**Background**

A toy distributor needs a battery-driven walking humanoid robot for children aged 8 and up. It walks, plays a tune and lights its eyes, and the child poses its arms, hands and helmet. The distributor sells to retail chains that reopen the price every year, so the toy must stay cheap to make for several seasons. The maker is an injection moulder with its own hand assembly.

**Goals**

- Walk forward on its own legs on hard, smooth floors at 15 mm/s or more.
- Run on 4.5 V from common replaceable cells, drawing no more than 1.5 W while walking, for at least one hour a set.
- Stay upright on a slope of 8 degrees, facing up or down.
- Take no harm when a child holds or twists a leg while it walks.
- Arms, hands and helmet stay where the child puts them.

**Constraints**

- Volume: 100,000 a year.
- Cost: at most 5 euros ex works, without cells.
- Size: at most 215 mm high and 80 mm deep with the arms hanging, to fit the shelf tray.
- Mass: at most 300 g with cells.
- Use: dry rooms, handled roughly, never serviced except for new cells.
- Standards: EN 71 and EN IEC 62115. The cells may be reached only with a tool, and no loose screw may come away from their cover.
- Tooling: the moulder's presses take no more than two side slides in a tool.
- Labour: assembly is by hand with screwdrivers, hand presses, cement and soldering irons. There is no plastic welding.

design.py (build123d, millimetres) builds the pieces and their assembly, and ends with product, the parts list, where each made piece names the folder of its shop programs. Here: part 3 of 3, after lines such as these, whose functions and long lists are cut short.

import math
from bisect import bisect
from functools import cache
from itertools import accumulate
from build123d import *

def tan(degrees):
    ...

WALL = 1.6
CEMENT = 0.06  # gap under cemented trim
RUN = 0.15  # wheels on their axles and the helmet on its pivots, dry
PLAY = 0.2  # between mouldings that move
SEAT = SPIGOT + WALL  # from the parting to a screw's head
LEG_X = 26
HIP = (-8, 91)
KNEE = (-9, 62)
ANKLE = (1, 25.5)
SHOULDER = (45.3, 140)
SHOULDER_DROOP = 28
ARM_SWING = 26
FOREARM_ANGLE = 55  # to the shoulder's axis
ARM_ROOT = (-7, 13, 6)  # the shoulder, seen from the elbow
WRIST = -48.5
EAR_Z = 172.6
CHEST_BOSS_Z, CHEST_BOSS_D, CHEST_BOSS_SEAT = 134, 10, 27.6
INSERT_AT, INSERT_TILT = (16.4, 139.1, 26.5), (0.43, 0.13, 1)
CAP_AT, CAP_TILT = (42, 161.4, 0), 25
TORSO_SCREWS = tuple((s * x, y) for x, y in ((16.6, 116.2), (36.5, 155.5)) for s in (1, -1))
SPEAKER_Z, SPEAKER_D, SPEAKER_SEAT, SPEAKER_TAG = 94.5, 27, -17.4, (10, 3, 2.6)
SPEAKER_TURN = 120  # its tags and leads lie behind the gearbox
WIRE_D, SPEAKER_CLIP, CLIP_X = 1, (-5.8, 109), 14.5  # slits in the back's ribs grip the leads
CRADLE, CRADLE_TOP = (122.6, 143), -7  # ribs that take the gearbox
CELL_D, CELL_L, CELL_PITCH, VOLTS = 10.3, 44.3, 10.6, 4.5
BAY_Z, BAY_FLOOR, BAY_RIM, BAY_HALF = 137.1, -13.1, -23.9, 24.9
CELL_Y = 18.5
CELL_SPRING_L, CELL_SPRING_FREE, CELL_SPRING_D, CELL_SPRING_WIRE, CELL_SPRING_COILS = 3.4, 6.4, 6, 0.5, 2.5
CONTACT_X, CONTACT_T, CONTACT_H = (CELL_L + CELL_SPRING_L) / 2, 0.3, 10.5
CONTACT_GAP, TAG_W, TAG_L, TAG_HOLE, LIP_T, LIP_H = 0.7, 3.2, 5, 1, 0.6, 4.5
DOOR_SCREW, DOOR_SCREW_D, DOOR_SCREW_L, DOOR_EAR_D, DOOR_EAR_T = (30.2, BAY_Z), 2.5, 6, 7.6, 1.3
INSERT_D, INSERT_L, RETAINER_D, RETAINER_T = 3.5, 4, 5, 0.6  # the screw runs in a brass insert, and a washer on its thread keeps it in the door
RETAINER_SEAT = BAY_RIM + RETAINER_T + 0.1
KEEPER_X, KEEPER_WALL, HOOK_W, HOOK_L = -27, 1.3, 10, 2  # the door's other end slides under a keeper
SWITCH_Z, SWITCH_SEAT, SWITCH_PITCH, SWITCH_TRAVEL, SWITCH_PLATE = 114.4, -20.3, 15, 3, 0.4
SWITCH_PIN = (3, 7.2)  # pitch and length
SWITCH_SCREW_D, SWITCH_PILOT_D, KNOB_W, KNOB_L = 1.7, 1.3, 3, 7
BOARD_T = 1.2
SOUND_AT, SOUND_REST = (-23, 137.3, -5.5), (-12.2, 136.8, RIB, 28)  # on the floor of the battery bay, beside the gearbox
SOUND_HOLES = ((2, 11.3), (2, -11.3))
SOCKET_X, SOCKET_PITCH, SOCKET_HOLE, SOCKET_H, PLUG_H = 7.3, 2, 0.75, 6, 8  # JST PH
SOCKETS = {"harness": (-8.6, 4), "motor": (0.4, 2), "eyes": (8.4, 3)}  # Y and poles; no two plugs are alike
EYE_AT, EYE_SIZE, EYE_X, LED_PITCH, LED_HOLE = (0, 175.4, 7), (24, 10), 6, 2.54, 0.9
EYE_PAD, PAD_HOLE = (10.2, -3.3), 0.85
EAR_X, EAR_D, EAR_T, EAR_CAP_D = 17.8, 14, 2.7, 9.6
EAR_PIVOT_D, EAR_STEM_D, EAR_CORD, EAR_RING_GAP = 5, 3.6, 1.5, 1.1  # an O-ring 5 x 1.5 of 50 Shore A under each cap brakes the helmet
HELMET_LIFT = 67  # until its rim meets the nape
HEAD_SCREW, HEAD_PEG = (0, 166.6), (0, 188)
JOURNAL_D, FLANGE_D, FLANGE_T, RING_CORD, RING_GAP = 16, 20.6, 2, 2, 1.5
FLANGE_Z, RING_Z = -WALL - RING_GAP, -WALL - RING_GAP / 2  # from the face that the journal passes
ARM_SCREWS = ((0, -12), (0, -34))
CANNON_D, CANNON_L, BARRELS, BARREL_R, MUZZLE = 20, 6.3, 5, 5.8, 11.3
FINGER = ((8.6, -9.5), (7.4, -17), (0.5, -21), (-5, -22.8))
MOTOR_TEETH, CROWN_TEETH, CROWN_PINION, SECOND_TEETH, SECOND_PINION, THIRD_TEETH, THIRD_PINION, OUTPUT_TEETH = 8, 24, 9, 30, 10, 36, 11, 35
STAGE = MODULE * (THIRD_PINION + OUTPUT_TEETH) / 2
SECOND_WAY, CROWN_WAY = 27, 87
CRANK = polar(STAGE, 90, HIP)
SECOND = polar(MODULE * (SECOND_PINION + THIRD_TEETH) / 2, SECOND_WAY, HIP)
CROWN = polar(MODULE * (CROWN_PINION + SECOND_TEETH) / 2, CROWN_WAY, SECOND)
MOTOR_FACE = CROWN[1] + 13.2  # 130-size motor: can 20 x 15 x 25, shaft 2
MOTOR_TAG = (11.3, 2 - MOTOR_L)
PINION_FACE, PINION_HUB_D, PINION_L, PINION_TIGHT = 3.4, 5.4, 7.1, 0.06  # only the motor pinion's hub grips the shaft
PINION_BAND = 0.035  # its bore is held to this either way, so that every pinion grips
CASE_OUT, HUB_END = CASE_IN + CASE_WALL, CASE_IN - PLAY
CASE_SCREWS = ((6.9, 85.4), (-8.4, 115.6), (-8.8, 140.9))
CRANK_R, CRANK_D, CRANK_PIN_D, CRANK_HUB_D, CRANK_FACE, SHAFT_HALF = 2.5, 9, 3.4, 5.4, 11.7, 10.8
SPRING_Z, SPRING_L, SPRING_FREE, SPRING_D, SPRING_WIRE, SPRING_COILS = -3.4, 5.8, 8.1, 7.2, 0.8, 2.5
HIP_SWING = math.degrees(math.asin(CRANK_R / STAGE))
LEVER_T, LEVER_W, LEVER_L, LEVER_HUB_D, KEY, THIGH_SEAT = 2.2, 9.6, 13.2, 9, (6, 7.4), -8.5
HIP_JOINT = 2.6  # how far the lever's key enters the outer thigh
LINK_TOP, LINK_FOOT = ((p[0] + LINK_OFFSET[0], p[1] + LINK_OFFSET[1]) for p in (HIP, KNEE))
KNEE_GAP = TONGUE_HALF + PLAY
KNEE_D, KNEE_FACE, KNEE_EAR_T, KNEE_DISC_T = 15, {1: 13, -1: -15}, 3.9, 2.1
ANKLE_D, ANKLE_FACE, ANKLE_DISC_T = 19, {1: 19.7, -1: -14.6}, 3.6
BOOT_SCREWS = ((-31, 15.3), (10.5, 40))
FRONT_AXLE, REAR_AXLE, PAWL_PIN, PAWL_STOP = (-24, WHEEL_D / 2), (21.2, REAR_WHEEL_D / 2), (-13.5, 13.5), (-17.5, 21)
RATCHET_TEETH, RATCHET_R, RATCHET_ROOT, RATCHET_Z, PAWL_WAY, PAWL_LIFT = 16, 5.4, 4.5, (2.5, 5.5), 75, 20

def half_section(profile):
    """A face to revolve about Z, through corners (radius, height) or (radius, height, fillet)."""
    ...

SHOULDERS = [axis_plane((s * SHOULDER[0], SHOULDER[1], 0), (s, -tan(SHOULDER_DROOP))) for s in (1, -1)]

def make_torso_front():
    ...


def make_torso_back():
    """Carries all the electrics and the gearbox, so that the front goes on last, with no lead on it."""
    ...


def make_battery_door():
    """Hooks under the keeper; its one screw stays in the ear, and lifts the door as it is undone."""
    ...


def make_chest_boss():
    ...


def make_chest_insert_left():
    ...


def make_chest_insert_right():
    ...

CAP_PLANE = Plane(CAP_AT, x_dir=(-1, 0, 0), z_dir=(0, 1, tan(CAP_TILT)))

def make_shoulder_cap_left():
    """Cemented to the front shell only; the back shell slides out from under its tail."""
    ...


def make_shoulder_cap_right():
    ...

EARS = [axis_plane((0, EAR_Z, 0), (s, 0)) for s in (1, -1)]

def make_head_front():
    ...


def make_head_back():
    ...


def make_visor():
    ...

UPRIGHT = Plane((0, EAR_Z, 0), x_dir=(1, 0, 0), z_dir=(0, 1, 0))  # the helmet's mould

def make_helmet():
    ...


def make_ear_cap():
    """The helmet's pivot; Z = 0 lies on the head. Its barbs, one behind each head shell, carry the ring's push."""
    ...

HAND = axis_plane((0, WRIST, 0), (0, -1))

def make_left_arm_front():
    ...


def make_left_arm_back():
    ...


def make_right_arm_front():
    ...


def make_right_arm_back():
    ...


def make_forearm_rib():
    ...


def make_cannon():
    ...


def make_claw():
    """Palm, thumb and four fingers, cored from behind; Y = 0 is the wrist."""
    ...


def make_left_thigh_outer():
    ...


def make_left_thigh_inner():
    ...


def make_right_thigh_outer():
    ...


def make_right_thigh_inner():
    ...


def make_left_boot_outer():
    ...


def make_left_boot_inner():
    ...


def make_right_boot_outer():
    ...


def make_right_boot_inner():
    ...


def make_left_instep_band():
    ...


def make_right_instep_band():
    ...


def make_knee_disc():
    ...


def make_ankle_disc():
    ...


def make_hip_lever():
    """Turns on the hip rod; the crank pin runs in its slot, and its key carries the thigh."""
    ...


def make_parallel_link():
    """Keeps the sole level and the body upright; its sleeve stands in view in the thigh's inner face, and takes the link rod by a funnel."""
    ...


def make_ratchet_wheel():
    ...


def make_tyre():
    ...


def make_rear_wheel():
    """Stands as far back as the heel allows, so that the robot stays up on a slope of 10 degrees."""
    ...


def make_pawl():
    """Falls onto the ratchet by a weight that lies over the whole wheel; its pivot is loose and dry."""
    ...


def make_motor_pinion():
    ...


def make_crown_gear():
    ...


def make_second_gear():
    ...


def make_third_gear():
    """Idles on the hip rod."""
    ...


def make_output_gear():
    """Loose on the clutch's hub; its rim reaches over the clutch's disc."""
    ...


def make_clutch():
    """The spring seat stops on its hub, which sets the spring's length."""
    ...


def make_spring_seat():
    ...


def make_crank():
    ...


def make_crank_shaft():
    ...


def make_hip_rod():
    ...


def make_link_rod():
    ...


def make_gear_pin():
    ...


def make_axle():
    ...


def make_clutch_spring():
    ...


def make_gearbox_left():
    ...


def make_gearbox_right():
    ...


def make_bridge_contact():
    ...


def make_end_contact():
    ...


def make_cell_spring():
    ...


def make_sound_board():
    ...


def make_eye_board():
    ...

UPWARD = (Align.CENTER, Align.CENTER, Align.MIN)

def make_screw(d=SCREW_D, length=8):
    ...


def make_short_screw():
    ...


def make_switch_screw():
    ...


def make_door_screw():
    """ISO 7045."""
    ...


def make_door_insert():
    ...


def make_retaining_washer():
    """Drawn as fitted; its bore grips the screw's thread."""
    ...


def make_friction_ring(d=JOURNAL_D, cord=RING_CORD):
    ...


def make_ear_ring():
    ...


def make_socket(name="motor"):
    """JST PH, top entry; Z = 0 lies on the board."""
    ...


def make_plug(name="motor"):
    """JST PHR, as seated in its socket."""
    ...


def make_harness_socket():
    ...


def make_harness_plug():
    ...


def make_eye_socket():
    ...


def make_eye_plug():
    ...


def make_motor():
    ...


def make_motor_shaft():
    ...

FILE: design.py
def make_speaker():
    r = SPEAKER_D / 2
    with BuildPart() as speaker:
        revolve(half_section(((0, 1), (r - 1.5, 0.8), (r - 1.5, 0), (r, 0), (r, 2), (7, 2.6), (7, 5), (0, 5))))
        with Locations((SPEAKER_TAG[0], 0, 2.2)), GridLocations(0, 2 * SPEAKER_TAG[1], 1, 2):
            Box(2.4, 2, 0.8)
    return speaker.part


def make_cell():
    r = CELL_D / 2
    with BuildPart() as cell:
        revolve(half_section(((0, 0), (r - 0.4, 0), (r, 0.5), (r, CELL_L - 1.7), (r - 0.4, CELL_L - 1.2), (1.85, CELL_L - 1.2), (1.85, CELL_L),
                              (0, CELL_L))))
    return cell.part


def make_led():
    with BuildPart() as led:
        revolve(half_section(((0, 0), (1.9, 0), (1.9, 1), (1.5, 1), (1.5, 5.16, 1.4), (0, 5.16))))
        with GridLocations(0, LED_PITCH, 1, 2):
            Box(0.5, 0.5, 4, align=(Align.CENTER, Align.CENTER, Align.MAX))
    return led.part


def make_switch():
    """SS12F15 slide switch; its knob points to -Z."""
    with BuildPart() as switch:
        Box(19.6, 5.7, SWITCH_PLATE, align=UPWARD)
        Box(10.6, 5.7, 4.9, align=UPWARD)
        with GridLocations(SWITCH_PIN[0], 0, 3, 1):
            Box(0.5, 1.6, SWITCH_PIN[1] + 0.3, align=UPWARD)
        with GridLocations(SWITCH_PITCH, 0, 2, 1):
            Hole(1.1)
        Box(3 + SWITCH_TRAVEL, 3.1, 1, align=UPWARD, mode=Mode.SUBTRACT)
        with Locations((0, 0, 1)):
            Box(5 + SWITCH_TRAVEL, 4.1, 2.1, align=UPWARD, mode=Mode.SUBTRACT)
    return switch.part


def make_switch_knob():
    with BuildPart() as knob:
        with Locations((0, 0, 1.05)):
            Box(5, 4, 2, align=UPWARD)
            Box(KNOB_W, KNOB_W, KNOB_L + 1.05, align=(Align.CENTER, Align.CENTER, Align.MAX))
    return knob.part


# Places
BODY, SIDE = Plane.XZ.location, Plane.YZ.location
FLIP = Rot(180, 0, 0)
SIDES = {"left": 1, "right": -1}


def leg(s):
    return SIDE * Pos(0, 0, s * LEG_X)


def outward(s):
    """Turns a piece's +Z to +Z (1) or -Z (-1)."""
    return Rot(0, 90 - 90 * s, 0)

def arm(s):
    return (Pos(s * SHOULDER[0], 0, SHOULDER[1]) * Rot(0, s * SHOULDER_DROOP, 0) * Rot(90 - ARM_SWING, 0, 0) * Rot(0, 0, s * (90 - FOREARM_ANGLE))
            * Pos(-s * ARM_ROOT[0], -ARM_ROOT[1], -ARM_ROOT[2]))


def point(place, *at):
    return [round(v, 4) for v in (place * Pos(*at)).position]


def way(place, *to):
    return [round(b - a, 4) for a, b in zip(place.position, (place * Pos(*to)).position)]


def meshed(turn, toward, teeth, other):
    """How far the other gear is turned, when this one is turned so far and finds it in that direction."""
    return toward + 180 + 180 / other - (turn - toward) * teeth / other


THIRD_TURN = meshed(0, 270, OUTPUT_TEETH, THIRD_PINION)
SECOND_TURN = meshed(THIRD_TURN, SECOND_WAY, THIRD_TEETH, SECOND_PINION)
CROWN_TURN = meshed(SECOND_TURN, CROWN_WAY, SECOND_TEETH, CROWN_PINION)
MOTOR_TURN = 180 + 180 / MOTOR_TEETH + (CROWN_TURN - 90) * CROWN_TEETH / MOTOR_TEETH
LINK_TURN = math.degrees(math.atan2(HIP[1] - KNEE[1], HIP[0] - KNEE[0]))
MOTOR = Pos(0, CROWN[0], MOTOR_FACE) * FLIP
SWITCH = BODY * Pos(0, SWITCH_Z, SWITCH_SEAT)
SPEAKER = BODY * Pos(0, SPEAKER_Z, SPEAKER_SEAT + CEMENT) * Rot(0, 0, SPEAKER_TURN)
SOUND, EYES = BODY * Pos(*SOUND_AT), BODY * Pos(*EYE_AT)
SOCKET_PLACES = {name: SOUND * Pos(SOCKET_X, y, BOARD_T) * Rot(0, 0, 90) for name, (y, poles) in SOCKETS.items()}
CELL_ENDS = ((-1, -1), (0, 1), (1, -1))  # row, and the side of its spring


def on_bay_end(s, z):
    """A contact's place at the left (1) or right (-1) end of the bay."""
    return Plane((s * CONTACT_X, -BAY_FLOOR + CONTACT_H / 2, z), x_dir=(0, 0, -s), z_dir=(s, 0, 0)).location


def in_bay(k, s):
    """The spring's foot in row k."""
    return Plane((s * CONTACT_X, CELL_Y, BAY_Z + k * CELL_PITCH), x_dir=(0, 1, 0), z_dir=(-s, 0, 0)).location


if __name__ == "__main__":
    screw, short_screw, switch_screw = make_screw(), make_short_screw(), make_switch_screw()
    ring, cell, cell_spring, ear_cap, led = make_friction_ring(), make_cell(), make_cell_spring(), make_ear_cap(), make_led()
    knee_disc, ankle_disc, lever, link, crank = make_knee_disc(), make_ankle_disc(), make_hip_lever(), make_parallel_link(), make_crank()
    ratchet_wheel, tyre, rear_wheel, pawl, axle, gear_pin = make_ratchet_wheel(), make_tyre(), make_rear_wheel(), make_pawl(), make_axle(), make_gear_pin()
    bridge, end_contact, ear_ring = make_bridge_contact(), make_end_contact(), make_ear_ring()
    LR = (1, -1)
    assembly = Compound(children=[
        BODY * make_torso_front(),  # Torso front-1
        BODY * make_torso_back(),  # Torso back-1
        BODY * Pos(0, BAY_Z, BAY_RIM) * make_battery_door(),  # Battery door-1
        BODY * Pos(0, CHEST_BOSS_Z, CHEST_BOSS_SEAT) * make_chest_boss(),  # Chest boss-1
        BODY * Pos(*INSERT_AT) * make_chest_insert_left(),  # Left chest insert-1
        BODY * Pos(-INSERT_AT[0], *INSERT_AT[1:]) * make_chest_insert_right(),  # Right chest insert-1
        BODY * CAP_PLANE.location * make_shoulder_cap_left(),  # Left shoulder cap-1
        BODY * Pos(-2 * CAP_AT[0], 0, 0) * CAP_PLANE.location * make_shoulder_cap_right(),  # Right shoulder cap-1
        BODY * make_head_front(),  # Head front-1
        BODY * make_head_back(),  # Head back-1
        BODY * make_visor(),  # Visor-1
        BODY * UPRIGHT.location * make_helmet(),  # Helmet-1
        *[BODY * at.location * Pos(0, 0, EAR_X - 0.05) * ear_cap for at in EARS],  # Ear cap
        *[BODY * at.location * Pos(0, 0, EAR_X + EAR_T + RUN - EAR_RING_GAP / 2) * ear_ring for at in EARS],  # Ear ring
        arm(1) * make_left_arm_front(),  # Left arm front-1
        arm(1) * make_left_arm_back(),  # Left arm back-1
        arm(1) * Pos(0, WRIST, 0) * make_claw(),  # Claw-1
        arm(-1) * make_right_arm_front(),  # Right arm front-1
        arm(-1) * make_right_arm_back(),  # Right arm back-1
        arm(-1) * make_forearm_rib(),  # Forearm rib-1
        arm(-1) * HAND.location * make_cannon(),  # Cannon-1
        *[BODY * at.location * Pos(0, 0, RING_Z) * ring for at in SHOULDERS],  # Friction ring
        *[arm(s) * HAND.location * Pos(0, 0, RING_Z) * ring for s in LR],  # Friction ring
        leg(1) * make_left_thigh_outer(),  # Left thigh outer-1
        leg(1) * make_left_thigh_inner(),  # Left thigh inner-1
        leg(-1) * make_right_thigh_outer(),  # Right thigh outer-1
        leg(-1) * make_right_thigh_inner(),  # Right thigh inner-1
        leg(1) * make_left_boot_outer(),  # Left boot outer-1
        leg(1) * make_left_boot_inner(),  # Left boot inner-1
        leg(-1) * make_right_boot_outer(),  # Right boot outer-1
        leg(-1) * make_right_boot_inner(),  # Right boot inner-1
        leg(1) * make_left_instep_band(),  # Left instep band-1
        leg(-1) * make_right_instep_band(),  # Right instep band-1
        *[leg(s) * Pos(*KNEE, s * KNEE_FACE[side]) * outward(s * side) * knee_disc for s in LR for side in LR],  # Knee disc
        *[leg(s) * Pos(*ANKLE, s * ANKLE_FACE[side]) * outward(s * side) * ankle_disc for s in LR for side in LR],  # Ankle disc
        *[SIDE * Pos(*HIP) * outward(s) * lever for s in LR],  # Hip lever
        *[leg(s) * Pos(*LINK_FOOT) * Rot(0, 0, LINK_TURN) * Rot(90 - 90 * s, 0, 0) * link for s in LR],  # Parallel link
        *[leg(s) * Pos(*FRONT_AXLE) * Rot(0, 0, PAWL_WAY + 0.5) * ratchet_wheel for s in LR],  # Ratchet wheel
        *[leg(s) * Pos(*FRONT_AXLE) * tyre for s in LR],  # Tyre
        *[leg(s) * Pos(*REAR_AXLE) * rear_wheel for s in LR],  # Rear wheel
        *[leg(s) * Pos(*PAWL_PIN) * pawl for s in LR],  # Pawl
        *[leg(s) * Pos(*at) * axle for s in LR for at in (FRONT_AXLE, REAR_AXLE, PAWL_PIN)],  # Axle
        SIDE * make_gearbox_left(),  # Gearbox left-1
        SIDE * make_gearbox_right(),  # Gearbox right-1
        MOTOR * make_motor(),  # Motor-1
        MOTOR * make_motor_shaft(),  # Motor shaft-1
        Pos(0, CROWN[0], CROWN[1] + 4.2) * Rot(0, 0, MOTOR_TURN) * make_motor_pinion(),  # Motor pinion-1
        SIDE * Pos(*CROWN) * Rot(0, 0, CROWN_TURN) * make_crown_gear(),  # Crown gear-1
        SIDE * Pos(*SECOND) * Rot(0, 0, SECOND_TURN) * make_second_gear(),  # Second gear-1
        SIDE * Pos(*HIP) * Rot(0, 0, THIRD_TURN) * make_third_gear(),  # Third gear-1
        SIDE * Pos(*CRANK) * make_output_gear(),  # Output gear-1
        SIDE * Pos(*CRANK) * make_clutch(),  # Clutch-1
        SIDE * Pos(*CRANK, SPRING_Z) * make_clutch_spring(),  # Clutch spring-1
        SIDE * Pos(*CRANK, SPRING_Z + SPRING_L) * make_spring_seat(),  # Spring seat-1
        SIDE * Pos(*CRANK) * make_crank_shaft(),  # Crank shaft-1
        *[SIDE * Pos(*CRANK) * turn * crank for turn in (Pos(), FLIP)],  # Crank
        *[SIDE * Pos(*at) * gear_pin for at in (CROWN, SECOND)],  # Gear pin
        SIDE * Pos(*HIP) * make_hip_rod(),  # Hip rod-1
        SIDE * Pos(*LINK_TOP) * make_link_rod(),  # Link rod-1
        *[on_bay_end(s, BAY_Z + s * (CELL_PITCH + CONTACT_GAP) / 2) * bridge for s in LR],  # Bridge contact
        *[on_bay_end(s, BAY_Z - s * (CELL_PITCH + CONTACT_GAP / 2)) * Rot(0, 180, 0) * Pos(0, 0, -CONTACT_T) * end_contact for s in LR],  # End contact
        *[in_bay(k, s) * cell_spring for k, s in CELL_ENDS],  # Cell spring
        *[in_bay(k, s) * Pos(0, 0, CELL_SPRING_L) * cell for k, s in CELL_ENDS],  # Cell
        SWITCH * make_switch(),  # Switch-1
        SWITCH * Pos(SWITCH_TRAVEL / 2, 0, 0) * make_switch_knob(),  # Switch knob-1
        SPEAKER * make_speaker(),  # Speaker-1
        SOUND * make_sound_board(),  # Sound board-1
        SOCKET_PLACES["motor"] * make_socket(),  # Socket-1
        SOCKET_PLACES["motor"] * make_plug(),  # Plug-1
        SOCKET_PLACES["harness"] * make_harness_socket(),  # Harness socket-1
        SOCKET_PLACES["harness"] * make_harness_plug(),  # Harness plug-1
        SOCKET_PLACES["eyes"] * make_eye_socket(),  # Eye socket-1
        SOCKET_PLACES["eyes"] * make_eye_plug(),  # Eye plug-1
        EYES * make_eye_board(),  # Eye board-1
        *[EYES * Pos(s * EYE_X, 0, BOARD_T) * led for s in LR],  # Eye LED
        *[BODY * Pos(*at, -SEAT) * FLIP * screw for at in TORSO_SCREWS],  # Screw
        BODY * Pos(*HEAD_SCREW, -SEAT) * FLIP * screw,  # Screw
        *[arm(s) * Pos(*at, -SEAT) * FLIP * screw for s in LR for at in ARM_SCREWS],  # Screw
        *[leg(s) * Pos(*at, s * z) * outward(-s) * screw for s in LR for at, z in (*((at, -SEAT) for at in BOOT_SCREWS), (KNEE, -KNEE_GAP - WALL))],  # Screw
        *[leg(s) * Pos(*HIP, s * (HIP_JOINT + WALL)) * outward(s) * screw for s in LR],  # Screw
        *[SIDE * Pos(*at, CASE_OUT) * screw for at in CASE_SCREWS],  # Screw
        BODY * Pos(*DOOR_SCREW, BAY_RIM - DOOR_EAR_T) * FLIP * make_door_screw(),  # Door screw-1
        BODY * Pos(*DOOR_SCREW, RETAINER_SEAT) * FLIP * make_door_insert(),  # Door insert-1
        BODY * Pos(*DOOR_SCREW, RETAINER_SEAT) * FLIP * make_retaining_washer(),  # Retaining washer-1
        *[SOUND * Pos(*at, BOARD_T) * short_screw for at in SOUND_HOLES],  # Short screw
        EYES * Pos(0, 0, BOARD_T) * short_screw,  # Short screw
        *[SWITCH * Pos(s * SWITCH_PITCH / 2, 0, SWITCH_PLATE) * switch_screw for s in LR],  # Switch screw
    ])

    WHITE, BLUE, NATURAL = "#f4f3f8 plastic", "#35b6e6 plastic", "#ece8dc plastic"
    X, Y, Z = [1, 0, 0], [0, 1, 0], [0, 0, 1]

    def made(material, finish, *names, **words):
        return {name: {"folder": name.lower().replace(" ", "_"), "material": material, "finish": finish, **words} for name in names}

    def copies(name, *numbers):
        return [f"{name}-{n}" for n in numbers]

    def put(names, toward, travel, sign=1):
        return {"put": [names] if isinstance(names, str) else names, "from": [sign * v for v in toward], "travel": travel}

    def hinge(name, on, at, axis=X, **words):
        return {"name": name, "type": "hinge", "on": on, "moves": words.pop("moves", name), "at": at, "axis": axis, **words}

    def wire(colour, *points):
        return {"d": WIRE_D, "finish": f"{colour} plastic", "through": [["torso", list(at), list(to)] for at, to in points]}

    LIMBS = [(side, side.title(), s, n) for n, (side, s) in enumerate(SIDES.items(), 1)]
    HANDS = {"left": "Claw-1", "right": "Cannon-1"}
    MOTOR_NAME = "brushed DC motor, size 130, shaft 2 mm over its knurl, 4.5 V 0.6 A at stall, 8600 rpm"
    SWITCH_NAME = "slide switch SS12F15G7, 0.5 A 50 V"
    STRIDE = round(4 * math.dist(HIP, KNEE) * CRANK_R / STAGE)  # mm a turn of the crank, before play and ratchets take a fifth of it

    def leg_steps(side, Side, s, n):
        """A leg is built up in its open outer boot, each piece onto its post."""
        return [
            {"group": f"{side} wheel", "steps": [{"put": [f"Ratchet wheel-{n}"]}, put(f"Tyre-{n}", X, 12, -1)]},
            {"group": f"{side} leg", "steps": [
                {"put": [f"{Side} boot outer-1"]}, put(copies("Axle", *range(3 * n - 2, 3 * n + 1)), X, 20, -s),
                put(f"Rear wheel-{n}", X, 25, -s), *(put(name, X, 25, -s) for name in (f"Pawl-{n}", f"@{side} wheel")[::s]),
                *(put(name, X, 30, -s) for name in (f"{Side} thigh outer-1", f"Parallel link-{n}", f"{Side} thigh inner-1", f"{Side} boot inner-1")),
                put(copies("Screw", *range(3 * n + 7, 3 * n + 10)), X, 30, -s),
                {"put": [f"{Side} instep band-1"], "path": [[0, 0, 24], [0, -45, 0]]},
                put([f"Knee disc-{2 * n - 1}", f"Ankle disc-{2 * n - 1}"], X, 10, s), put([f"Knee disc-{2 * n}", f"Ankle disc-{2 * n}"], X, 10, -s)]}]

    def arm_steps(side, Side, s, n):
        back, up, inward = way(arm(s), 0, 0, -1), way(arm(s), 0, 1, 0), way(BODY * SHOULDERS[n - 1].location, 0, 0, -1)
        return [
            {"group": f"{side} hand", "steps": [{"put": [HANDS[side]]}, put(f"Friction ring-{n + 2}", up, 8)]},
            {"group": f"{side} arm", "steps": [
                {"put": [f"{Side} arm front-1"]}, *([put("Forearm rib-1", back, 10, -1)] if s < 0 else []),
                put(f"@{side} hand", back, 30), put(f"{Side} arm back-1", back, 30),
                put(copies("Screw", 2 * n + 4, 2 * n + 5), back, 25), put(f"Friction ring-{n}", inward, 8)]}]

    UP, DOWN, AHEAD, BACK, LEFT, RIGHT = Z, [0, 0, -1], [0, -1, 0], Y, X, [-1, 0, 0]
    tag = lambda s: [s * (CONTACT_X + CONTACT_T / 2), -BAY_FLOOR - TAG_L + 1, BAY_Z - s * CELL_PITCH]
    switch_pin = lambda k: point(SWITCH, k * SWITCH_PIN[0], 0, SWITCH_PIN[1])
    motor_tag = lambda s: point(MOTOR, s * (MOTOR_TAG[0] + 0.5), 0, MOTOR_TAG[1])
    speaker_tag = lambda k: point(SPEAKER, SPEAKER_TAG[0], k * SPEAKER_TAG[1], SPEAKER_TAG[2])
    eye_pad = lambda s: point(EYES, s * EYE_PAD[0], EYE_PAD[1], 0)
    pole = lambda name, n: point(SOCKET_PLACES[name], (n - (SOCKETS[name][1] + 1) / 2) * SOCKET_PITCH, 0, PLUG_H)
    clip = lambda s: (s * CLIP_X, 2.7 - CRADLE_TOP, CRADLE[0])
    speaker_clip = lambda s: (SPEAKER_CLIP[0] - s * WIRE_D / 2, 14.2, SPEAKER_CLIP[1])
    CONNECTORS = {"motor": ("Socket", "Plug"), "harness": ("Harness socket", "Harness plug"), "eyes": ("Eye socket", "Eye plug")}
    SOCKET_COPIES, PLUG_COPIES = ([f"{name}-1" for name in names] for names in zip(*CONNECTORS.values()))

    product = {
        "name": "Walking toy robot with light and sound",
        "yearly": 100000,
        "pieces": {
            **made("ABS", WHITE, "Torso front", "Torso back", "Battery door", "Head front", "Head back", "Ear cap", "Gearbox left", "Gearbox right",
                   *(f"{Side} {part}" for Side in ("Left", "Right")
                     for part in ("arm front", "arm back", "thigh outer", "thigh inner", "boot outer", "boot inner"))),
            **made("ABS", BLUE, "Helmet", "Chest boss", "Claw", "Cannon", "Forearm rib", "Knee disc", "Ankle disc",
                   *(f"{Side} {part}" for Side in ("Left", "Right") for part in ("chest insert", "shoulder cap", "instep band"))),
            **made("PC", "#101216 translucent smoked plastic", "Visor"),
            **made("acetal (POM)", NATURAL, "Motor pinion", "Crown gear", "Second gear", "Third gear", "Output gear", "Clutch", "Spring seat",
                   "Crank", "Hip lever", "Parallel link", "Ratchet wheel", "Rear wheel", "Pawl"),
            **made("TPE", "black rubber", "Tyre"),
            **made("cold-heading steel C10C", "zinc steel", "Crank shaft", "Gear pin", "Axle"),
            **made("spring steel", "zinc steel", "Hip rod", "Link rod"),
            **made("stainless steel 304", "stainless steel", "Clutch spring"),
            **made("spring steel", "nickel", "Cell spring", "Bridge contact", "End contact"),
            **made("FR4", "green", "Sound board", "Eye board"),
            "Motor": {"bought": MOTOR_NAME, "finish": "zinc steel", "grams": 16.5},
            "Motor shaft": {"bought": MOTOR_NAME, "finish": "steel", "grams": 0.7},
            "Switch": {"bought": SWITCH_NAME, "finish": "nickel", "grams": 1},
            "Switch knob": {"bought": SWITCH_NAME, "finish": "black plastic", "grams": 0.1},
            "Speaker": {"bought": "speaker 27 mm, 32 ohm 0.25 W", "finish": "zinc steel", "grams": 5},
            "Cell": {"bought": "CELL AAA", "grams": 11.5},
            **{piece: {"bought": kind.format(n=SOCKETS[name][1]), "finish": "white plastic", "grams": grams * SOCKETS[name][1]}
               for name, pair in CONNECTORS.items()
               for piece, kind, grams in zip(pair, ("connector socket JST B{n}B-PH-K, {n} pins, 2 A", "connector plug JST PHR-{n}, 2 A"), (0.075, 0.05))},
            "Ear ring": {"bought": f"ORING {EAR_PIVOT_D}x{EAR_CORD}"},
            "Eye LED": {"bought": "LED 3", "finish": "#bff0ff clear"},
            "Friction ring": {"bought": f"ORING {JOURNAL_D}x{RING_CORD}"},
            "Screw": {"bought": "TAPPING 2.3x8"},
            "Short screw": {"bought": "TAPPING 2.3x6"},
            "Door screw": {"bought": f"ISO7045 M{DOOR_SCREW_D}x{DOOR_SCREW_L}"},
            "Door insert": {"bought": f"INSERT M{DOOR_SCREW_D}x{INSERT_L}"},
            "Retaining washer": {"bought": f"nylon retaining washer for M{DOOR_SCREW_D} captive screws, {RETAINER_D} x {RETAINER_T}",
                                 "finish": "white plastic", "material": "PA6", "grams": 0.01,
                                 "threads": [{"male": False, "d": DOOR_SCREW_D, "pitch": 0.45, "from": [0, 0, RETAINER_T], "to": [0, 0, 0]}]},
            "Switch screw": {"bought": f"TAPPING {SWITCH_SCREW_D}x4"},
        },
        "tolerances": {"Motor pinion": {"features": [{"at": [0, 0, (PINION_FACE + PINION_L) / 2], "size": [-PINION_BAND, PINION_BAND]}]}},
        "bodies": {
            "torso": ["Torso front-1"],
            "crank": ["Crank shaft-1", "Crank-1", "Crank-2", "Output gear-1", "Clutch-1", "Clutch spring-1", "Spring seat-1"],
            "third gear": ["Third gear-1"], "second gear": ["Second gear-1"], "crown gear": ["Crown gear-1"],
            "rotor": ["Motor shaft-1", "Motor pinion-1"],
            "helmet": ["Helmet-1"], "switch": ["Switch knob-1"],
            **{f"{side} {body}": names for side, Side, s, n in LIMBS for body, names in {
                "thigh": [f"{Side} thigh outer-1", f"{Side} thigh inner-1", f"Hip lever-{n}", f"Screw-{15 + n}"],
                "boot": [f"{Side} boot outer-1", f"{Side} boot inner-1", f"{Side} instep band-1", *copies("Knee disc", 2 * n - 1, 2 * n),
                         *copies("Ankle disc", 2 * n - 1, 2 * n),
                         *copies("Axle", *range(3 * n - 2, 3 * n + 1)), *copies("Screw", *range(3 * n + 7, 3 * n + 10))],
                "link": [f"Parallel link-{n}"], "pawl": [f"Pawl-{n}"],
                "front wheel": [f"Ratchet wheel-{n}", f"Tyre-{n}"], "rear wheel": [f"Rear wheel-{n}"],
                "arm": [f"{Side} arm front-1", f"{Side} arm back-1", f"Friction ring-{n}", *copies("Screw", 2 * n + 4, 2 * n + 5),
                        *(["Forearm rib-1"] if s < 0 else [])],
                "hand": [HANDS[side], f"Friction ring-{n + 2}"]}.items()},
        },
        "joins": [
            *([name, "Torso front-1", "glue"] for name in ("Chest boss-1", "Left chest insert-1", "Right chest insert-1", "Left shoulder cap-1",
                                                           "Right shoulder cap-1")),
            ["Visor-1", "Head front-1", "glue"], ["Speaker-1", "Torso back-1", "glue"], ["Forearm rib-1", "Right arm front-1", "glue"],
            *([name, f"Head {half}-1", "snap"] for name in copies("Ear cap", 1, 2) for half in ("front", "back")),
            ["Door insert-1", "Torso back-1", "press"],
            # The pins also end in blind holes in both halves, and the rods in those of the levers and links
            *([name, "Gearbox right-1", "press"] for name in ("Gear pin-1", "Gear pin-2", "Hip rod-1", "Link rod-1")),
            *([name, "Eye board-1", "solder"] for name in copies("Eye LED", 1, 2)),
            ["Cell spring-1", "Bridge contact-2", "solder"], ["Cell spring-2", "Bridge contact-1", "solder"],
            ["Cell spring-3", "End contact-2", "solder"],
            *([f"{kind} contact-{n}", "Torso back-1", "glue"] for kind in ("Bridge", "End") for n in (1, 2)),
            *(join for socket, plug in zip(SOCKET_COPIES, PLUG_COPIES) for join in ([socket, "Sound board-1", "solder"], [plug, socket, "press"])),
            ["Motor pinion-1", "Motor shaft-1", "press"],
            # Clutch and seat are pressed over the knurl; the cranks are keyed by the hexagons and shut in by the hip levers
            *([name, "Crank shaft-1", "press"] for name in ("Clutch-1", "Spring seat-1", "Crank-1", "Crank-2")),
            *(join for side, Side, s, n in LIMBS for join in (
                [f"Tyre-{n}", f"Ratchet wheel-{n}", "press"], [f"{Side} instep band-1", f"{Side} boot outer-1", "glue"],
                *([f"{disc} disc-{2 * n - k}", f"{Side} boot {half}-1", "glue"]
                  for disc in ("Knee", "Ankle") for k, half in ((1, "outer"), (0, "inner"))))),
        ],
        "joints": [
            hinge("crank", "torso", [0, *CRANK]), hinge("third gear", "torso", [0, *HIP]),
            hinge("second gear", "torso", [0, *SECOND]), hinge("crown gear", "torso", [0, *CROWN]),
            hinge("rotor", "torso", [0, CROWN[0], MOTOR_FACE], Z),
            hinge("helmet", "torso", [0, 0, EAR_Z], range=[-HELMET_LIFT, 0], holds_by=["Ear ring-1", "Helmet-1"]),
            {"name": "switch", "type": "slide", "on": "torso", "moves": "switch", "at": point(SWITCH, 0, 0, 2), "axis": X,
             "range": [-SWITCH_TRAVEL, 0], "holds_by": ["Switch knob-1", "Switch-1"]},
            *(joint for side, Side, s, n in LIMBS for joint in (
                hinge(f"{side} hip", "torso", [s * LEG_X, *HIP], moves=f"{side} thigh", range=[-HIP_SWING, HIP_SWING]),
                hinge(f"{side} knee", f"{side} thigh", [s * LEG_X, *KNEE], moves=f"{side} boot", range=[-HIP_SWING, HIP_SWING]),
                hinge(f"{side} link", "torso", [s * LEG_X, *LINK_TOP], range=[-HIP_SWING, HIP_SWING]),
                hinge(f"{side} front wheel", f"{side} boot", [s * LEG_X, *FRONT_AXLE]),
                hinge(f"{side} rear wheel", f"{side} boot", [s * LEG_X, *REAR_AXLE]),
                hinge(f"{side} pawl", f"{side} boot", [s * LEG_X, *PAWL_PIN], range=[-PAWL_LIFT, 1]),
                hinge(f"{side} shoulder", "torso", [s * SHOULDER[0], 0, SHOULDER[1]], [1, 0, -s * tan(SHOULDER_DROOP)], moves=f"{side} arm",
                      holds_by=[f"Friction ring-{n}", "Torso front-1"]),
                hinge(f"{side} wrist", f"{side} arm", point(arm(s), 0, WRIST, 0), way(arm(s), 0, 1, 0), moves=f"{side} hand",
                      holds_by=[f"Friction ring-{n + 2}", f"{Side} arm front-1"]))),
        ],
        "stops": [{"joint": "helmet", "at": 0, "between": ["Helmet-1", "Head front-1"]},
                  {"joint": "helmet", "at": -HELMET_LIFT, "between": ["Helmet-1", "Head back-1"]}],
        "tools": [{"on": HANDS[side], "at": point(arm(s), 0, WRIST - reach, 0), "payload_kg": 0}
                  for (side, s), reach in zip(SIDES.items(), (-FINGER[-1][1], MUZZLE))],
        "loops": [loop for side, Side, s, n in LIMBS for loop in (
            {"between": [f"{side} thigh", "crank"], "type": "slot", "at": [s * (CRANK_FACE + PLAY + LEVER_T / 2), CRANK[0], CRANK[1] + s * CRANK_R],
             "axis": X, "along": Z},
            {"between": [f"{side} link", f"{side} boot"], "at": [s * LEG_X, *LINK_FOOT], "axis": X})],
        "couples": [
            {"follows": "third gear", "drive": "crank", "ratio": -OUTPUT_TEETH / THIRD_PINION, "between": ["Third gear-1", "Output gear-1"]},
            {"follows": "second gear", "drive": "third gear", "ratio": -THIRD_TEETH / SECOND_PINION, "between": ["Second gear-1", "Third gear-1"]},
            {"follows": "crown gear", "drive": "second gear", "ratio": -SECOND_TEETH / CROWN_PINION, "between": ["Crown gear-1", "Second gear-1"]},
            {"follows": "rotor", "drive": "crown gear", "ratio": CROWN_TEETH / MOTOR_TEETH, "between": ["Motor pinion-1", "Crown gear-1"]},
        ],
        "followers": [{"joint": f"{side} pawl", "between": [f"Pawl-{n}", f"Ratchet wheel-{n}"], "toward": 1} for side, Side, s, n in LIMBS],
        # 0.47 mN m at 7000 rpm through 114.5:1 at 65%; the clutch slips at the peak
        "drives": [{"joint": "crank", "by": ["Motor-1", "Motor shaft-1"], "rated": 0.035, "peak": 0.12, "speed": 360}],
        "rolls": {"along": AHEAD, "wheels": [
            wheel for side, Side, s, n in LIMBS for wheel in ([f"{side} front wheel", f"Tyre-{n}"], [f"{side} rear wheel", f"Rear wheel-{n}"])]},
        # One rail: three AAA cells, 4.5 V, 0.3 A walking, 0.5 A with the clutch slipping, 1 A for an instant.
        # The slide switch in the plus lead is the stop, and cuts all.
        # The rail enters the sound board at J1 (4 poles), through a resettable fuse (F1, 0.75 A) and a MOSFET that guards against reversed cells (Q2).
        # Motor, 0.2 A running and 0.6 A stalled: J2 (2 poles), straight on the rail.
        # Speaker, 32 ohm, 0.08 A and 0.21 W at most: J1's middle poles, through Q1 and R2. Eye board, 2 x 10 mA: J3 (3 poles, one empty), through Q3.
        # Wires are AWG 28 (1.4 A), soldered at the far end and plugged (2 A) at the board; none crosses a joint or ends in the front shell.
        # They are cut to the length drawn, and run in the back's clips, behind the gearbox and above the cranks' hoods.
        "cables": [
            wire("red", (tag(1), RIGHT), ((18.5, 9.7, 126.5), RIGHT), (clip(1), DOWN), ((11.8, 12, 118.8), (-1, 0.7, -0.5)),
                 ((7.3, 13.6, 115.6), (-1, 0, -0.6)), (switch_pin(1), RIGHT)),
            wire("red", (switch_pin(0), (-1, 0.3, 1.6)), ((-4.5, 13.8, 118), (-1, 0, 0.1)), ((-9.4, 13, 118.5), (-1, -0.6, 0.1)),
                 ((-11.3, 8, 120.6), (0, -1, 0.2)), ((-11.4, -4, 120.6), AHEAD), ((-13.2, -10, 126), (-0.4, 0, 1)), (pole("harness", 4), BACK)),
            wire("black", (tag(-1), DOWN), ((-22.5, 10, 142), (0.6, 0.1, -1)), ((-15.6, 10.6, 131), (0.25, 0, -1)), (clip(-1), (0, -0.7, -1)),
                 ((-14.6, 4.5, 120.5), AHEAD), ((-15, -3.7, 120.3), AHEAD), ((-15.4, -6.6, 123), UP), (pole("harness", 1), BACK)),
            *(wire("blue", (speaker_tag(s), (0.5 * s, -0.3, 1)), (speaker_clip(s), UP), ((-7.9 - s * 0.6, 13.7, 115 - s * 0.6), (-0.8, -0.1, 1)),
                   ((-11.4 - s * 0.4, 9.5, 118 - s * 0.5), (-0.25, -1, 0.3)), ((-12.7 - s * 0.5, -3.7, 119.2 + s * 0.3), AHEAD),
                   ((-14.1 - s * 0.3, -8.3 + s * 0.6, 124.2 - s * 0.4), (-0.3, 0, 1)), (pole("harness", n), BACK)) for s, n in ((1, 2), (-1, 3))),
            wire("yellow", (pole("motor", 2), AHEAD), ((-13.5, -6.8, 140.6), (1, 0, 0.9)), ((-11.4, -3, 142), BACK), (motor_tag(-1), BACK)),
            wire("yellow", (pole("motor", 1), AHEAD), ((-12.6, -9.3, 141), (0.4, 0, 1)), ((-7, -7.6, 146.8), LEFT), ((7, -6, 146.8), (1, 0.3, 0)),
                 ((11.6, -1.8, 144), (0.1, 1, -0.7)), (motor_tag(1), BACK)),
            *(wire(colour, (pole("eyes", n), AHEAD), ((-12.3, -6.7 - s * 0.6, 147.3 + s * 0.6), (1, 0.1, 0.5)), ((-5.5, -3 - s * 0.8, 148.6), (1, 0.6, 0)),
                   ((-0.6, -s * 0.8, 152.5), UP), ((s * 0.6, -s * 0.8, 157), UP),
                   ((s * 6.5, 0, 164), (s * 0.6, 0, 1)), (eye_pad(s), AHEAD)) for s, n, colour in ((1, 2, "black"), (-1, 1, "red"))),
        ],
        "order": [
            {"group": "crank shaft", "steps": [{"put": ["Crank shaft-1"]}, put("Clutch-1", X, 12, -1), put("Output gear-1", X, 20),
                                               put("Clutch spring-1", X, 20), put("Spring seat-1", X, 15)]},
            {"group": "motor", "steps": [{"put": ["Motor-1", "Motor shaft-1"]}, put("Motor pinion-1", Z, 8, -1)]},
            *(step for limb in LIMBS for step in (*leg_steps(*limb), *arm_steps(*limb))),
            {"group": "walker", "steps": [
                {"put": ["Gearbox right-1"]}, put(["Hip rod-1", "Link rod-1", *copies("Gear pin", 1, 2)], X, 45),
                put("@crank shaft", X, 25), put("Crank-2", X, 8, -1),
                put("Crown gear-1", X, 25), put("Second gear-1", X, 25), put("Third gear-1", X, 35), put("@motor", X, 25),
                put("Gearbox left-1", X, 40), put(copies("Screw", 18, 19, 20), X, 15), put("Crank-1", X, 8),
                *(put(name, X, 30, s) for side, Side, s, n in LIMBS for name in (f"Hip lever-{n}", f"@{side} leg", f"Screw-{15 + n}"))]},
            {"group": "eyes", "steps": [{"put": ["Eye board-1"]}, put(copies("Eye LED", 1, 2), AHEAD, 8)]},
            {"group": "board", "steps": [{"put": ["Sound board-1"]}, put(SOCKET_COPIES, AHEAD, 8)]},
            {"group": "face", "steps": [{"put": ["Head front-1"]}, put("Visor-1", BACK, 25)]},
            {"group": "head", "steps": [{"put": ["Head back-1"]}, put("@eyes", AHEAD, 10), put("Short screw-3", AHEAD, 10), put("@face", AHEAD, 25),
                                        put("Screw-5", BACK, 25)]},
            *({"group": f"contact {n}", "steps": [{"put": [plate]}, put(f"Cell spring-{n}", X, 6, -s)]}
              for n, (plate, (k, s)) in enumerate(zip(("Bridge contact-2", "Bridge contact-1", "End contact-2"), CELL_ENDS), 1)),
            {"group": "front", "steps": [{"put": ["Torso front-1"]}, put(["Chest boss-1", "Left chest insert-1", "Right chest insert-1"], AHEAD, 10),
                                         put(["Left shoulder cap-1", "Right shoulder cap-1"], way(BODY * CAP_PLANE.location, 0, 0, 1), 15)]},
            {"put": ["Torso back-1"]}, put(["@contact 1", "@contact 2", "@contact 3", "End contact-1", "Door insert-1"], BACK, 20),
            put("Speaker-1", AHEAD, 25), put(["Switch-1", "Switch knob-1"], AHEAD, 30), put(copies("Switch screw", 1, 2), AHEAD, 25),
            put("@board", AHEAD, 25), put(copies("Short screw", 1, 2), AHEAD, 25),
            put("@walker", AHEAD, 70), put(["@head", "@left arm", "@right arm"], AHEAD, 70), put(PLUG_COPIES, AHEAD, 20),
            put("@front", AHEAD, 45), put(copies("Screw", 1, 2, 3, 4), BACK, 30),
            put("Helmet-1", UP, 35), *(put(f"{name}-{n}", X, 10, s) for side, Side, s, n in LIMBS for name in ("Ear ring", "Ear cap")),
            *(put(name, BACK, 15) for name in (*copies("Cell", 1, 2, 3), "Retaining washer-1")),
            {"put": ["Battery door-1"], "path": [[HOOK_L + 0.2, 0, 0], [0, 10, 0]]}, put("Door screw-1", BACK, 10),
        ],
        "show": [
            {"light": True, "seconds": 0.3},
            {"move": {"crank": 1080, "roll": 3 * STRIDE}, "seconds": 3, "steady": True},
            {"move": {"right shoulder": -75, "left shoulder": -45, "helmet": -45}, "seconds": 1},
            {"move": {"right wrist": 180, "left wrist": 90}, "seconds": 0.8},
            {"move": {"right shoulder": 0, "left shoulder": 0, "left wrist": 0, "helmet": 0, "crank": 1440, "roll": 4 * STRIDE}, "seconds": 1,
             "steady": True},
        ],
        "spec": {"size": [None, 70, 195], "grams": 255, "volts": VOLTS, "watts": 1.5},
    }
